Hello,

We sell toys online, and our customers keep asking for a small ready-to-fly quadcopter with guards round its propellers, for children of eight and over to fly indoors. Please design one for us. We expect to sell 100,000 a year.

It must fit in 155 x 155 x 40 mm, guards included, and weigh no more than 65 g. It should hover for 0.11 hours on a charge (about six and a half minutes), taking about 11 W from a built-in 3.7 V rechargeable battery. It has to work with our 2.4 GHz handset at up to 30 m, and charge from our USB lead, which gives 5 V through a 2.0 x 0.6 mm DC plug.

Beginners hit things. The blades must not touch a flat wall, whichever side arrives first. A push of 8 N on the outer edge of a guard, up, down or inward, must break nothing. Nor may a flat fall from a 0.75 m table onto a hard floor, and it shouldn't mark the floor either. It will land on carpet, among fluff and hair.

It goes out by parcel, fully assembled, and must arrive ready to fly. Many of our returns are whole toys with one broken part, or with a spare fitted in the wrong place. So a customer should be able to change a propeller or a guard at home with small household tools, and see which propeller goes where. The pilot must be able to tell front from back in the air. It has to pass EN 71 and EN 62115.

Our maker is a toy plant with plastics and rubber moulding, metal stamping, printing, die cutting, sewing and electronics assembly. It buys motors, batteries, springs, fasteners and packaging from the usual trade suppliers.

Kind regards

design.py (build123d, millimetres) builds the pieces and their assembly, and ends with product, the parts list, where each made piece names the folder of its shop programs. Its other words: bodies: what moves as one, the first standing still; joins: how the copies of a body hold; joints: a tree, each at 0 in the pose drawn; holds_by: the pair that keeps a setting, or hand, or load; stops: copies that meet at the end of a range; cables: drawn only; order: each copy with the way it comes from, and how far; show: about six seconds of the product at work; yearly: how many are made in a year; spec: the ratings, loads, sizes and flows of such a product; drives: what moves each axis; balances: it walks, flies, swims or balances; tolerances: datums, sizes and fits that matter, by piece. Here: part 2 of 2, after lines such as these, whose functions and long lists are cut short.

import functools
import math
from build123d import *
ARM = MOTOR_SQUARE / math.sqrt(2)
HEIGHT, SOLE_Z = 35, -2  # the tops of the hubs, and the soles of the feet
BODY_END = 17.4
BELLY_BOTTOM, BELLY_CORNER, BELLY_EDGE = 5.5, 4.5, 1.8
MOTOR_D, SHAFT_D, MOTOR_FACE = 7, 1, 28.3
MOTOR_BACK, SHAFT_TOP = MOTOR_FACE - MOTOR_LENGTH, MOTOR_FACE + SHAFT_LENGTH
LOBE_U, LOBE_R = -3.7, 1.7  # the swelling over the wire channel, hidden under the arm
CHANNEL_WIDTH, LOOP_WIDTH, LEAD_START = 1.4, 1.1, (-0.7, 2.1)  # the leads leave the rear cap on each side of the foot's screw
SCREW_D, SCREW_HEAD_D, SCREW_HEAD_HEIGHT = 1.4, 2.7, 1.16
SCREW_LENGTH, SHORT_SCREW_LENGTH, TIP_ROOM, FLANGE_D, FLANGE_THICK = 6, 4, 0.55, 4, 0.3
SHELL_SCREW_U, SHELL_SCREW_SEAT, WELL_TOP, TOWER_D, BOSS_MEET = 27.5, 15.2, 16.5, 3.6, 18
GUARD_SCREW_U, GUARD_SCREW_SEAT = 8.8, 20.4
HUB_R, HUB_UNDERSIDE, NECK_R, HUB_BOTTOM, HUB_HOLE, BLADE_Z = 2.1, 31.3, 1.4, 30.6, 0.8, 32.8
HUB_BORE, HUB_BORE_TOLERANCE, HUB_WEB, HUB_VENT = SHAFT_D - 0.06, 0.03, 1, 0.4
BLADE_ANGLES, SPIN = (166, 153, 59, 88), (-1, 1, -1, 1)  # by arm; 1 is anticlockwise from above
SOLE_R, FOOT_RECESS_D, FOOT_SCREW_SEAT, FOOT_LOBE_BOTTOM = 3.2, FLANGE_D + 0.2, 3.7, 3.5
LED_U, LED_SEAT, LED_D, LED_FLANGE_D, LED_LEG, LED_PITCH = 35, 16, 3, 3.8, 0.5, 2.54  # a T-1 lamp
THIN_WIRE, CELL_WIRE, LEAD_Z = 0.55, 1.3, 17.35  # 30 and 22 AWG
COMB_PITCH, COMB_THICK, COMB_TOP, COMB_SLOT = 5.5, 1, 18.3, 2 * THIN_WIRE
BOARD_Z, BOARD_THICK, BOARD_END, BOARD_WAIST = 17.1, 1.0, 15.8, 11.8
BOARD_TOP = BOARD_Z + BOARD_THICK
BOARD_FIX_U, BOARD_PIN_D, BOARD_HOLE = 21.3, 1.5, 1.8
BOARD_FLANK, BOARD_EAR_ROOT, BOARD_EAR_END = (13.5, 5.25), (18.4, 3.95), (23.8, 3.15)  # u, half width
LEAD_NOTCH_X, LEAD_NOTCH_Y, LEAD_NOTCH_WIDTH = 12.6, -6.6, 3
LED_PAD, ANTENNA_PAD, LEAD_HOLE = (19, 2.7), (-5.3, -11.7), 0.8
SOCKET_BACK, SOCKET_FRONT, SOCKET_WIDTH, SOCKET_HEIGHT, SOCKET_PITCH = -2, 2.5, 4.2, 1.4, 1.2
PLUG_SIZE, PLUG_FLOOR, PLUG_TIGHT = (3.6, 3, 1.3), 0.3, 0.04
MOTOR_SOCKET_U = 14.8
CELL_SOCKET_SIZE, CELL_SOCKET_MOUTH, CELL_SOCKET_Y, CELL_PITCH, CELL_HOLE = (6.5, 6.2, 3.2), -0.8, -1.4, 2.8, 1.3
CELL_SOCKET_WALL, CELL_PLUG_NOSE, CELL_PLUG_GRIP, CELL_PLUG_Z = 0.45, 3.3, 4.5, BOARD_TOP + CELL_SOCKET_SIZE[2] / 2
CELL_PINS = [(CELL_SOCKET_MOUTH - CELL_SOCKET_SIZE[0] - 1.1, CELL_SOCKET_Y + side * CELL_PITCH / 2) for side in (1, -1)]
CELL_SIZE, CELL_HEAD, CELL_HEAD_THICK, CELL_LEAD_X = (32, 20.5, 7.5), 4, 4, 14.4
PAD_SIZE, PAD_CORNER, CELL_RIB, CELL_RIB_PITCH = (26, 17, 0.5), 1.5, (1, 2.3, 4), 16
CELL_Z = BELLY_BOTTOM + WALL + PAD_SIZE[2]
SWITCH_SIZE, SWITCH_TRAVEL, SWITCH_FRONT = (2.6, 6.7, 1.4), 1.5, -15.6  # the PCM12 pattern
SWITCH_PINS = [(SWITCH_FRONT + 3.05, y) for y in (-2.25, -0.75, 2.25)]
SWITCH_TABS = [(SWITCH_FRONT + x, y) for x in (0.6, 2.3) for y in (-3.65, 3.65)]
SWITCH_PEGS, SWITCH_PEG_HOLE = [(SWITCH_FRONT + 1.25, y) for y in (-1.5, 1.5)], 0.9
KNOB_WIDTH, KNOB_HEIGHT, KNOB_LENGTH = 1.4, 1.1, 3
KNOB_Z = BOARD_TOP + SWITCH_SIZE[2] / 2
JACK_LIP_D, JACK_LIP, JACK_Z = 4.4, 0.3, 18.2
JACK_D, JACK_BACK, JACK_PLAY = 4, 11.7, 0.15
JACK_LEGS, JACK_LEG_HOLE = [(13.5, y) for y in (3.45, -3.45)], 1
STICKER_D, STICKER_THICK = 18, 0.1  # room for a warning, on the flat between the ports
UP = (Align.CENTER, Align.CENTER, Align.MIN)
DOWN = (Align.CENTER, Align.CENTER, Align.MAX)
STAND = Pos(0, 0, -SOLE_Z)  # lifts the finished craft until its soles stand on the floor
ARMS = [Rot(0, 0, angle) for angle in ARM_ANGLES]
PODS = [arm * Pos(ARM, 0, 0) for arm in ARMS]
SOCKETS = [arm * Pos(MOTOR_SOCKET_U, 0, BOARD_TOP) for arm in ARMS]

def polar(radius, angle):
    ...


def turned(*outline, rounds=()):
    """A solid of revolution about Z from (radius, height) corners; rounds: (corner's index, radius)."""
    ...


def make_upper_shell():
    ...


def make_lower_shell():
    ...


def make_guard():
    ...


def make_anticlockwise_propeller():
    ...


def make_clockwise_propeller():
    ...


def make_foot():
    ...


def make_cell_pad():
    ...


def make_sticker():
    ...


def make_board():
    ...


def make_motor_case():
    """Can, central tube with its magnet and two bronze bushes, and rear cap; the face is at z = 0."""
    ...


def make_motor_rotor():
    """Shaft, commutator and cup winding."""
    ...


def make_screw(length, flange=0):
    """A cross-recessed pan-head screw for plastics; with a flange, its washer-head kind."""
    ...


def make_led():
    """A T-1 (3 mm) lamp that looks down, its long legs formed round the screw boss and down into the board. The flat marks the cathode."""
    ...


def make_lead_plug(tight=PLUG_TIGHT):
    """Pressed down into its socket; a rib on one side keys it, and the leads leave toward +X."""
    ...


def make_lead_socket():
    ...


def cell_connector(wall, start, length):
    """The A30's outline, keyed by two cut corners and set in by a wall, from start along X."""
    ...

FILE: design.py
def make_cell_socket():
    """Lies on the board, its two 1 mm pins bent down through it."""
    with BuildPart() as socket:
        add(cell_connector(0, CELL_SOCKET_MOUTH, -CELL_SOCKET_SIZE[0]))
        add(cell_connector(CELL_SOCKET_WALL, CELL_SOCKET_MOUTH, -CELL_PLUG_NOSE - 0.2), mode=Mode.SUBTRACT)
        for x, y in CELL_PINS:
            with BuildLine() as pin:
                FilletPolyline((x, y, BOARD_Z - 0.5), (x, y, CELL_PLUG_Z), (x + 2, y, CELL_PLUG_Z), radius=0.8)
            with BuildSketch(Plane.XY.offset(BOARD_Z - 0.5)):
                with Locations((x, y)):
                    Circle(0.5)
            sweep(path=pin.wire())
    return socket.part


def make_cell_plug():
    with BuildPart() as plug:
        add(cell_connector(0.1, CELL_SOCKET_MOUTH, CELL_PLUG_GRIP))
        add(cell_connector(CELL_SOCKET_WALL - PLUG_TIGHT / 2, CELL_SOCKET_MOUTH, -CELL_PLUG_NOSE))
    return plug.part


def make_cell():
    length, width, thick = CELL_SIZE
    with BuildPart() as cell:
        Box(length, width, thick, align=UP)
        with Locations((length / 2, 0, thick)):
            Box(2 * CELL_HEAD, width, thick - CELL_HEAD_THICK, align=DOWN, mode=Mode.SUBTRACT)
        fillet(cell.edges().filter_by(Axis.X).filter_by(lambda edge: edge.length > 2 * CELL_HEAD), 1.5)
        with BuildSketch():
            RectangleRounded(length, width, 2)
        extrude(amount=thick, mode=Mode.INTERSECT)
    return cell.part


def make_switch_case():
    """Located by two pegs, and soldered by its three pins and the four tabs of its frame."""
    depth, length, height = SWITCH_SIZE
    with BuildPart() as case:
        with Locations((SWITCH_FRONT + depth / 2, 0, BOARD_TOP)):
            Box(depth, length, height, align=UP)
        with Locations((SWITCH_FRONT, 0, KNOB_Z)):
            Box(depth, KNOB_WIDTH + SWITCH_TRAVEL, KNOB_HEIGHT + 0.1, mode=Mode.SUBTRACT)
        with Locations((0, 0, BOARD_TOP)):
            with Locations(*SWITCH_PINS):
                Box(1.1, 0.4, 0.15, align=UP)
            with Locations(*SWITCH_TABS):
                Box(0.4, 0.7, 0.15, align=UP)
            with Locations(*SWITCH_PEGS):
                Cylinder(SWITCH_PEG_HOLE / 2 - 0.075, 0.5, align=DOWN)
    return case.part


def make_switch_knob():
    inside = SWITCH_SIZE[0] / 2 - 0.05
    with BuildPart() as knob:
        with Locations((SWITCH_FRONT + inside, SWITCH_TRAVEL / 2, KNOB_Z)):
            Box(inside + KNOB_LENGTH, KNOB_WIDTH, KNOB_HEIGHT, align=(Align.MAX, Align.CENTER, Align.CENTER))
        fillet(knob.faces().sort_by(Axis.X)[0].edges(), 0.2)
    return knob.part


def make_jack():
    """A socket for the DC 2.0 x 0.6 plug, sunk in the board's notch. Its two legs go through the board and take the plug's push."""
    shoulder = BODY_END + JACK_PLAY
    mouth = shoulder + JACK_LIP
    barrel = turned((0, JACK_BACK), (JACK_D / 2, JACK_BACK), (JACK_D / 2, shoulder), (JACK_LIP_D / 2, shoulder), (JACK_LIP_D / 2, mouth), (1.1, mouth),
                    (1.1, JACK_BACK + 1), (0.3, JACK_BACK + 1), (0.3, mouth - 0.8), (0, mouth - 0.8), rounds=[(4, 0.2), (8, 0.25)])
    with BuildPart() as jack:
        with Locations(Location((0, 0, JACK_Z), (0, 90, 0))):
            add(barrel)
        for x, y in JACK_LEGS:
            with Locations((x, y - math.copysign(0.6, y), BOARD_TOP)):
                Box(2, 1.8, 0.25, align=UP)
            with Locations((x, y, BOARD_TOP)):
                Box(0.75, 0.25, BOARD_THICK + 0.5, align=DOWN)
    return jack.part


if __name__ == "__main__":
    guard, foot, led = make_guard(), make_foot(), make_led()
    case, rotor = make_motor_case(), make_motor_rotor()
    clockwise, anticlockwise = make_clockwise_propeller(), make_anticlockwise_propeller()
    screw, board_screw, foot_screw = make_screw(SCREW_LENGTH), make_screw(SHORT_SCREW_LENGTH), make_screw(SHORT_SCREW_LENGTH, FLANGE_THICK)
    socket, plug, pad = make_lead_socket(), make_lead_plug(), make_cell_pad()
    arms, pods, sockets = ([STAND * place for place in places] for places in (ARMS, PODS, SOCKETS))
    rotors = [Pos(pod.position) * Rot(0, 0, angle) for pod, angle in zip(pods, BLADE_ANGLES)]
    upward = Rot(180, 0, 0)
    assembly = Compound(children=[
        STAND * make_lower_shell(),  # Lower shell-1
        STAND * make_upper_shell(),  # Upper shell-1
        *[pod * guard for pod in pods[1:3]],  # Front guard
        *[pod * guard for pod in pods[0::3]],  # Rear guard
        *[place * clockwise for place in rotors[0::2]],  # Clockwise propeller
        *[place * anticlockwise for place in rotors[1::2]],  # Anticlockwise propeller
        *[pod * foot for pod in pods],  # Foot
        *[pod * Pos(0, 0, MOTOR_FACE) * case for pod in pods],  # Motor case
        *[place * Pos(0, 0, MOTOR_FACE) * rotor for place in rotors],  # Motor rotor
        STAND * Pos(0, 0, BOARD_Z) * make_board(),  # Flight board-1
        STAND * make_switch_case(),  # Switch case-1
        STAND * make_switch_knob(),  # Switch knob-1
        STAND * make_jack(),  # Charging jack-1
        *[arm * led for arm in arms[1:3]],  # Front LED
        *[arm * led for arm in arms[0::3]],  # Rear LED
        *[place * socket for place in sockets],  # Lead socket
        *[place * plug for place in sockets],  # Lead plug
        STAND * make_cell_socket(),  # Cell socket-1
        STAND * make_cell_plug(),  # Cell plug-1
        *[STAND * Pos(-CELL_HEAD / 2, 0, z) * pad for z in (CELL_Z - PAD_SIZE[2], CELL_Z + CELL_SIZE[2])],  # Cell pad
        STAND * Pos(0, 0, CELL_Z) * make_cell(),  # Cell-1
        STAND * Pos(0, 0, BELLY_BOTTOM - STICKER_THICK) * make_sticker(),  # Sticker-1
        *[arm * Pos(SHELL_SCREW_U, 0, SHELL_SCREW_SEAT) * upward * screw for arm in arms],  # Shell screw
        *[pod * Pos(GUARD_SCREW_U, 0, GUARD_SCREW_SEAT) * screw for pod in pods],  # Guard screw
        *[arm * Pos(BOARD_FIX_U, 0, BOARD_TOP) * board_screw for arm in arms[0::2]],  # Board screw
        *[pod * Pos(0, 0, FOOT_SCREW_SEAT) * upward * foot_screw for pod in pods],  # Foot screw
    ])


def lead(d, finish, *stations, frame=Location()):
    """A wire on the airframe through (point, direction) stations."""
    turn = Rot(frame.orientation)
    return {"d": d, "finish": finish,
            "through": [["airframe", tuple((STAND * frame * Pos(point)).position), tuple((turn * Pos(way)).position)] for point, way in stations]}


def plug_end(side):
    """Where a lead enters its plug, in the socket's frame."""
    return Vector(SOCKET_FRONT, side * SOCKET_PITCH / 2, PLUG_FLOOR + PLUG_SIZE[2] / 2)


def motor_lead(arm, side, finish):
    """From the rear cap in a loop up the cup's channel, through both combs below the seam, round the screw's tower, and over the board's ear to the plug."""
    v, down, up, inward = side * THIN_WIRE / 2, (0, 0, -1), (0, 0, 1), (-1, 0, 0)
    start, rise = Vector(ARM + LEAD_START[0], side * LEAD_START[1], MOTOR_BACK), Vector(ARM + LOBE_U - 0.2, v, MOTOR_BACK)
    across, wide = rise - start, side * (TOWER_D / 2 + 0.35)
    loop = start + across / 2 - Vector(0, 0, across.length / 2)
    return lead(THIN_WIRE, finish, (start, down), (loop, across.normalized()), (rise, up),
                ((rise.X, v, LEAD_Z - 2), up), ((rise.X - 2, v, LEAD_Z), inward), ((LED_U - COMB_PITCH / 2 - COMB_THICK / 2, v, LEAD_Z), inward),
                ((SHELL_SCREW_U, wide, LEAD_Z - 0.2), inward), ((BOARD_EAR_END[0], wide, BOARD_TOP + 0.45), inward), ((BOARD_FIX_U, side * 1.8, BOARD_TOP + 0.6), inward),
                (Vector(MOTOR_SOCKET_U, 0, BOARD_TOP) + plug_end(side), inward), frame=arm)


def cell_lead(side, finish):
    """From the cell's head up through the notch in the board's edge, and over the board to its plug."""
    y, up, bend = LEAD_NOTCH_Y + side * (CELL_WIRE / 2 + 0.05), (0, 0, 1), 3.2 * CELL_WIRE
    return lead(CELL_WIRE, finish, ((CELL_LEAD_X, y, CELL_Z + CELL_HEAD_THICK), up), ((CELL_LEAD_X, y, CELL_PLUG_Z - bend), up),
                ((CELL_LEAD_X - 4.1, y + 1.3 + 0.15 * side, CELL_PLUG_Z + 0.2), (-1, 0.5, 0)),
                ((CELL_SOCKET_MOUTH + CELL_PLUG_GRIP, CELL_SOCKET_Y + side * CELL_PITCH / 2, CELL_PLUG_Z), (-1, 0, 0)))


def antenna():
    """A quarter wave at 2.4 GHz, curled under the dome."""
    x, y = ANTENNA_PAD
    curl = [((*tuple(polar(7.5, a))[:2], 22.3), tuple(polar(1, a - 90))) for a in (180, 135, 90, 45)]
    return lead(0.6, "white plastic", ((x, y, BOARD_Z), (0, 0, 1)), ((x, y, BOARD_TOP + 0.6), (0, 0, 1)), ((x - 0.5, y + 2.7, 21.3), (-0.25, 1, 0.15)), *curl)


def copies(name, count=4):
    return [f"{name}-{k + 1}" for k in range(count)]


ROTORS = ("rear right", "front right", "front left", "rear left")
PROPELLERS = ("Clockwise propeller-1", "Anticlockwise propeller-1", "Clockwise propeller-2", "Anticlockwise propeller-2")
LEAD_COLOURS = {-1: ("red plastic", "blue plastic"), 1: ("white plastic", "black plastic")}
LEDS = copies("Front LED", 2) + copies("Rear LED", 2)
BLUE, WHITE = "#86c8ea plastic", "#f1f0f7 plastic"
MOTOR = ("coreless brushed motor 0720, 3.7 V 5.5 W, 12000 rpm/V, 1.0 ohm, 1 mm shaft, "
         "two clockwise (red plus, blue minus) and two anticlockwise (white plus, black minus)")
SWITCH = "slide switch, PCM12 pattern, 3 mm side knob, with detent, 6 V 300 mA"
LEAD_CONNECTOR = "two-pole, 1.2 mm Pico-EZmate pattern, keyed, friction lock, 3 A"
CELL_CONNECTOR = "A30, two-pole, keyed, 15 A"
ABOVE, BELOW = [0, 0, 1], [0, 0, -1]


def spin(*turns):
    return {f"{name} rotor": 360 * way * n for name, way, n in zip(ROTORS, SPIN, turns)}


product = {
    "name": "Sky Phantom toy quadcopter",
    "yearly": 100000,
    "pieces": {
        "Lower shell": {"folder": "lower_shell", "material": "ABS", "finish": WHITE},
        "Upper shell": {"folder": "upper_shell", "material": "ABS", "finish": BLUE},
        "Front guard": {"folder": "front_guard", "material": "PA6", "finish": BLUE},
        "Rear guard": {"folder": "rear_guard", "material": "PA6", "finish": "red plastic"},
        "Clockwise propeller": {"folder": "clockwise_propeller", "material": "PP", "finish": WHITE},
        "Anticlockwise propeller": {"folder": "anticlockwise_propeller", "material": "PP", "finish": WHITE},
        "Foot": {"folder": "foot", "material": "rubber", "finish": "black rubber"},
        "Flight board": {"folder": "flight_board", "material": "FR4", "finish": "green plastic"},
        "Cell pad": {"folder": "cell_pad", "material": "foam", "finish": "dark grey plastic"},
        "Sticker": {"folder": "sticker", "material": "PET", "finish": "#f4f1e4 plastic"},
        "Motor case": {"bought": MOTOR, "material": "steel", "finish": "nickel", "grams": 3.0},
        "Motor rotor": {"bought": MOTOR, "material": "steel", "finish": "steel", "grams": 0.7},
        "Cell": {"bought": "lithium-polymer pouch cell 752030, 3.7 V 350 mAh 30C (60C for 10 s), with self-resetting protection circuit (over-charge, over-discharge, 18 A)",
                 "finish": "aluminium", "grams": 10.5},
        "Cell socket": {"bought": f"right-angle board socket {CELL_CONNECTOR}", "material": "PA6", "finish": WHITE, "grams": 0.25},
        "Cell plug": {"bought": f"cable plug {CELL_CONNECTOR}", "material": "PA6", "finish": WHITE, "grams": 0.25},
        "Lead socket": {"bought": f"surface-mount socket, {LEAD_CONNECTOR}", "material": "PA6", "finish": "black plastic", "grams": 0.04},
        "Lead plug": {"bought": f"crimp plug, {LEAD_CONNECTOR}", "material": "PA6", "finish": WHITE, "grams": 0.03},
        "Switch case": {"bought": SWITCH, "material": "steel", "finish": "steel", "grams": 0.12},
        "Switch knob": {"bought": SWITCH, "material": "PA6", "finish": "#8a6a32 plastic", "grams": 0.02},
        "Charging jack": {"bought": "DC jack 2.0 x 0.6, mid-mount, through-hole legs, 1 A", "material": "PA6", "finish": "black plastic", "grams": 0.25},
        "Front LED": {"bought": "3 mm LED, blue, water clear, 20 mA, long legs", "finish": "clear", "grams": 0.14},
        "Rear LED": {"bought": "3 mm LED, red, water clear, 20 mA, long legs", "finish": "clear", "grams": 0.14},
        "Shell screw": {"bought": f"TAPPING {SCREW_D}x{SCREW_LENGTH}", "finish": "nickel"},
        "Guard screw": {"bought": f"TAPPING {SCREW_D}x{SCREW_LENGTH}", "finish": "nickel"},
        "Board screw": {"bought": f"TAPPING {SCREW_D}x{SHORT_SCREW_LENGTH}", "finish": "nickel"},
        "Foot screw": {"bought": f"washer-head screw for plastics PWA {SCREW_D}x{SHORT_SCREW_LENGTH}, {FLANGE_D} mm washer", "material": "steel", "finish": "nickel", "grams": 0.12,
                       "threads": [{"male": True, "d": SCREW_D, "pitch": -0.63, "from": [0, 0, 0], "to": [0, 0, -SHORT_SCREW_LENGTH]}]},
    },
    "bodies": {
        "airframe": ["Lower shell-1"],
        **{f"{name} propeller": [propeller, rotor] for name, propeller, rotor in zip(ROTORS, PROPELLERS, copies("Motor rotor"))},
        "knob": ["Switch knob-1"],
    },
    "joins": [
        *[[propeller, rotor, "press"] for propeller, rotor in zip(PROPELLERS, copies("Motor rotor"))],
        *[[case, "Lower shell-1", "press"] for case in copies("Motor case")],
        *[[part, "Flight board-1", "solder"] for part in ("Switch case-1", "Charging jack-1", "Cell socket-1", *copies("Lead socket"), *LEDS)],
        *[[plug, socket, "press"] for plug, socket in zip(copies("Lead plug"), copies("Lead socket"))],
        ["Cell plug-1", "Cell socket-1", "press"],
        # The pads are foam tape (the upper one keeps its liner, and shields the pouch from the board) and the sticker is self-adhesive; no glue is spread
        ["Cell pad-1", "Lower shell-1", "glue"], ["Cell-1", "Cell pad-1", "glue"], ["Cell pad-2", "Cell-1", "glue"], ["Sticker-1", "Lower shell-1", "glue"],
    ],
    "joints": [
        *[{"name": f"{name} rotor", "type": "hinge", "on": "airframe", "moves": f"{name} propeller",
           "at": [pod.position.X, pod.position.Y, MOTOR_FACE - SOLE_Z], "axis": ABOVE} for name, pod in zip(ROTORS, PODS)],
        {"name": "power", "type": "slide", "on": "airframe", "moves": "knob", "at": [SWITCH_FRONT, SWITCH_TRAVEL / 2, KNOB_Z - SOLE_Z], "axis": [0, -1, 0],
         "range": [0, SWITCH_TRAVEL], "holds_by": ["Switch knob-1", "Switch case-1"]},
    ],
    "stops": [{"joint": "power", "at": end, "between": ["Switch knob-1", "Switch case-1"]} for end in (0, SWITCH_TRAVEL)],
    # Flat out, for seconds at a time, it lifts 25 g at 21,000 rpm and 1.5 A, 1.8 times the weight. It stalls at 3.2 A.
    "drives": [{"joint": f"{name} rotor", "by": [case, rotor], "rated": 0.0007, "peak": 0.0025, "speed": 21000 * 6}
               for name, case, rotor in zip(ROTORS, copies("Motor case"), copies("Motor rotor"))],
    "balances": True,
    # Rails. CELL: 3.7 V by the red and black leads and the 15 A plug J1; 3 A in hover, 7 A flat out on a full charge, 12.8 A with all four stalled.
    #          The cell gives 10.5 A for good and 21 A for 10 s; its own protection opens at 18 A and resets.
    #        ON: CELL behind the slide switch SW1, 35 mA. It enables regulator U4 through a divider: OFF leaves the controller dead, and the gates' pull-downs cut the drives and lamps.
    #        The jack's 5 V, taken ahead of D9, turns on Q6, which pulls U4's enable low: on the lead the controller is dead too, wherever SW1 stands.
    #        SYS: ON through diode D10, or the USB lead's 5 V from the jack through D9. It feeds U4, and charger U5, which fills the cell at 0.3 A to 4.2 V.
    #        +2V8: from U4, 30 mA, for controller U1, inertial sensor U2 (I2C) and radio U3 (SPI). It holds down to 3.2 V on the cell; the chips run down to 2.4 V.
    # Motors: sockets J4 to J7 on CELL, low-side MOSFETs Q1 to Q4 on the controller's PWM, flyback diodes D1 to D4, two leads along each arm.
    #          Pin 1 of every keyed socket is plus, so a motor's own hand sets its sense: the anticlockwise ones go in the arms with pips.
    #          The controller stops all four on a crash, on loss of signal, or when a jammed rotor pulls the cell's voltage down.
    # Lamps D5 to D8: from the cell through resistors and MOSFET Q5, by their own legs. Antenna: the white wire on the radio. No brakes or encoders.
    "cables": [
        *[motor_lead(arm, side, colour) for arm, way in zip(ARMS, SPIN) for side, colour in zip((-1, 1), LEAD_COLOURS[way])],
        cell_lead(1, "red plastic"), cell_lead(-1, "black plastic"), antenna(),
    ],
    # The board is soldered and tested on the bench, with its lamps in a jig. Motors and cell come with their plugs on: nothing is soldered in the shell.
    "order": [
        {"put": ["Lower shell-1"]},
        {"put": ["Cell pad-1"], "from": ABOVE, "travel": 20},
        {"put": ["Cell-1"], "from": ABOVE, "travel": 20},
        {"put": ["Cell pad-2"], "from": ABOVE, "travel": 20},
        {"group": "board", "steps": [
            {"put": ["Flight board-1"]},
            {"put": ["Cell socket-1", *copies("Lead socket")], "from": ABOVE, "travel": 8},
            {"put": ["Switch case-1", "Switch knob-1"], "from": ABOVE, "travel": 8},
            {"put": ["Charging jack-1"], "from": ABOVE, "travel": 8},
            {"put": LEDS, "from": ABOVE, "travel": 12}]},
        {"put": ["@board"], "from": ABOVE, "travel": 20},
        {"put": copies("Board screw", 2), "from": ABOVE, "travel": 12},
        *[{"put": [case, rotor], "from": ABOVE, "travel": 20} for case, rotor in zip(copies("Motor case"), copies("Motor rotor"))],
        {"put": copies("Lead plug"), "from": ABOVE, "travel": 8},
        {"put": ["Cell plug-1"], "path": [[CELL_PLUG_NOSE + 0.2, 0, 0], [0, 0, 15]]},
        {"put": ["Upper shell-1"], "from": ABOVE, "travel": 25},
        {"put": copies("Shell screw"), "from": BELOW, "travel": 20},
        {"put": copies("Front guard", 2) + copies("Rear guard", 2), "from": ABOVE, "travel": 22},
        {"put": copies("Guard screw"), "from": ABOVE, "travel": 20},
        {"put": list(PROPELLERS), "from": ABOVE, "travel": 12},
        {"put": copies("Foot"), "from": BELOW, "travel": 10},
        {"put": copies("Foot screw"), "from": BELOW, "travel": 12},
        {"put": ["Sticker-1"], "from": BELOW, "travel": 10},
    ],
    "show": [
        {"move": {"power": SWITCH_TRAVEL}, "seconds": 0.5},
        {"light": True, "seconds": 0.3},
        {"move": spin(1, 1, 1, 1), "seconds": 0.9, "steady": True},
        {"move": spin(5, 5, 5, 5), "seconds": 1.4, "steady": True},
        {"move": spin(9, 7, 9, 7), "seconds": 1.1, "steady": True},
        {"move": spin(13, 9, 11, 11), "seconds": 1.1, "steady": True},
        {"move": spin(14, 10, 12, 12), "seconds": 0.8},
    ],
    # The press fit alone holds and drives a propeller, so its bore is gauged.
    "tolerances": {f"{hand} propeller": {"features": [{"at": [0, 0, (HUB_BOTTOM + SHAFT_TOP) / 2], "d": HUB_BORE, "size": [-HUB_BORE_TOLERANCE, HUB_BORE_TOLERANCE]}]}
                   for hand in ("Clockwise", "Anticlockwise")},
    "spec": {"size": [140, 140, HEIGHT - SOLE_Z], "grams": 55.4, "volts": 3.7, "watts": 11, "run_hours": 0.11},
}
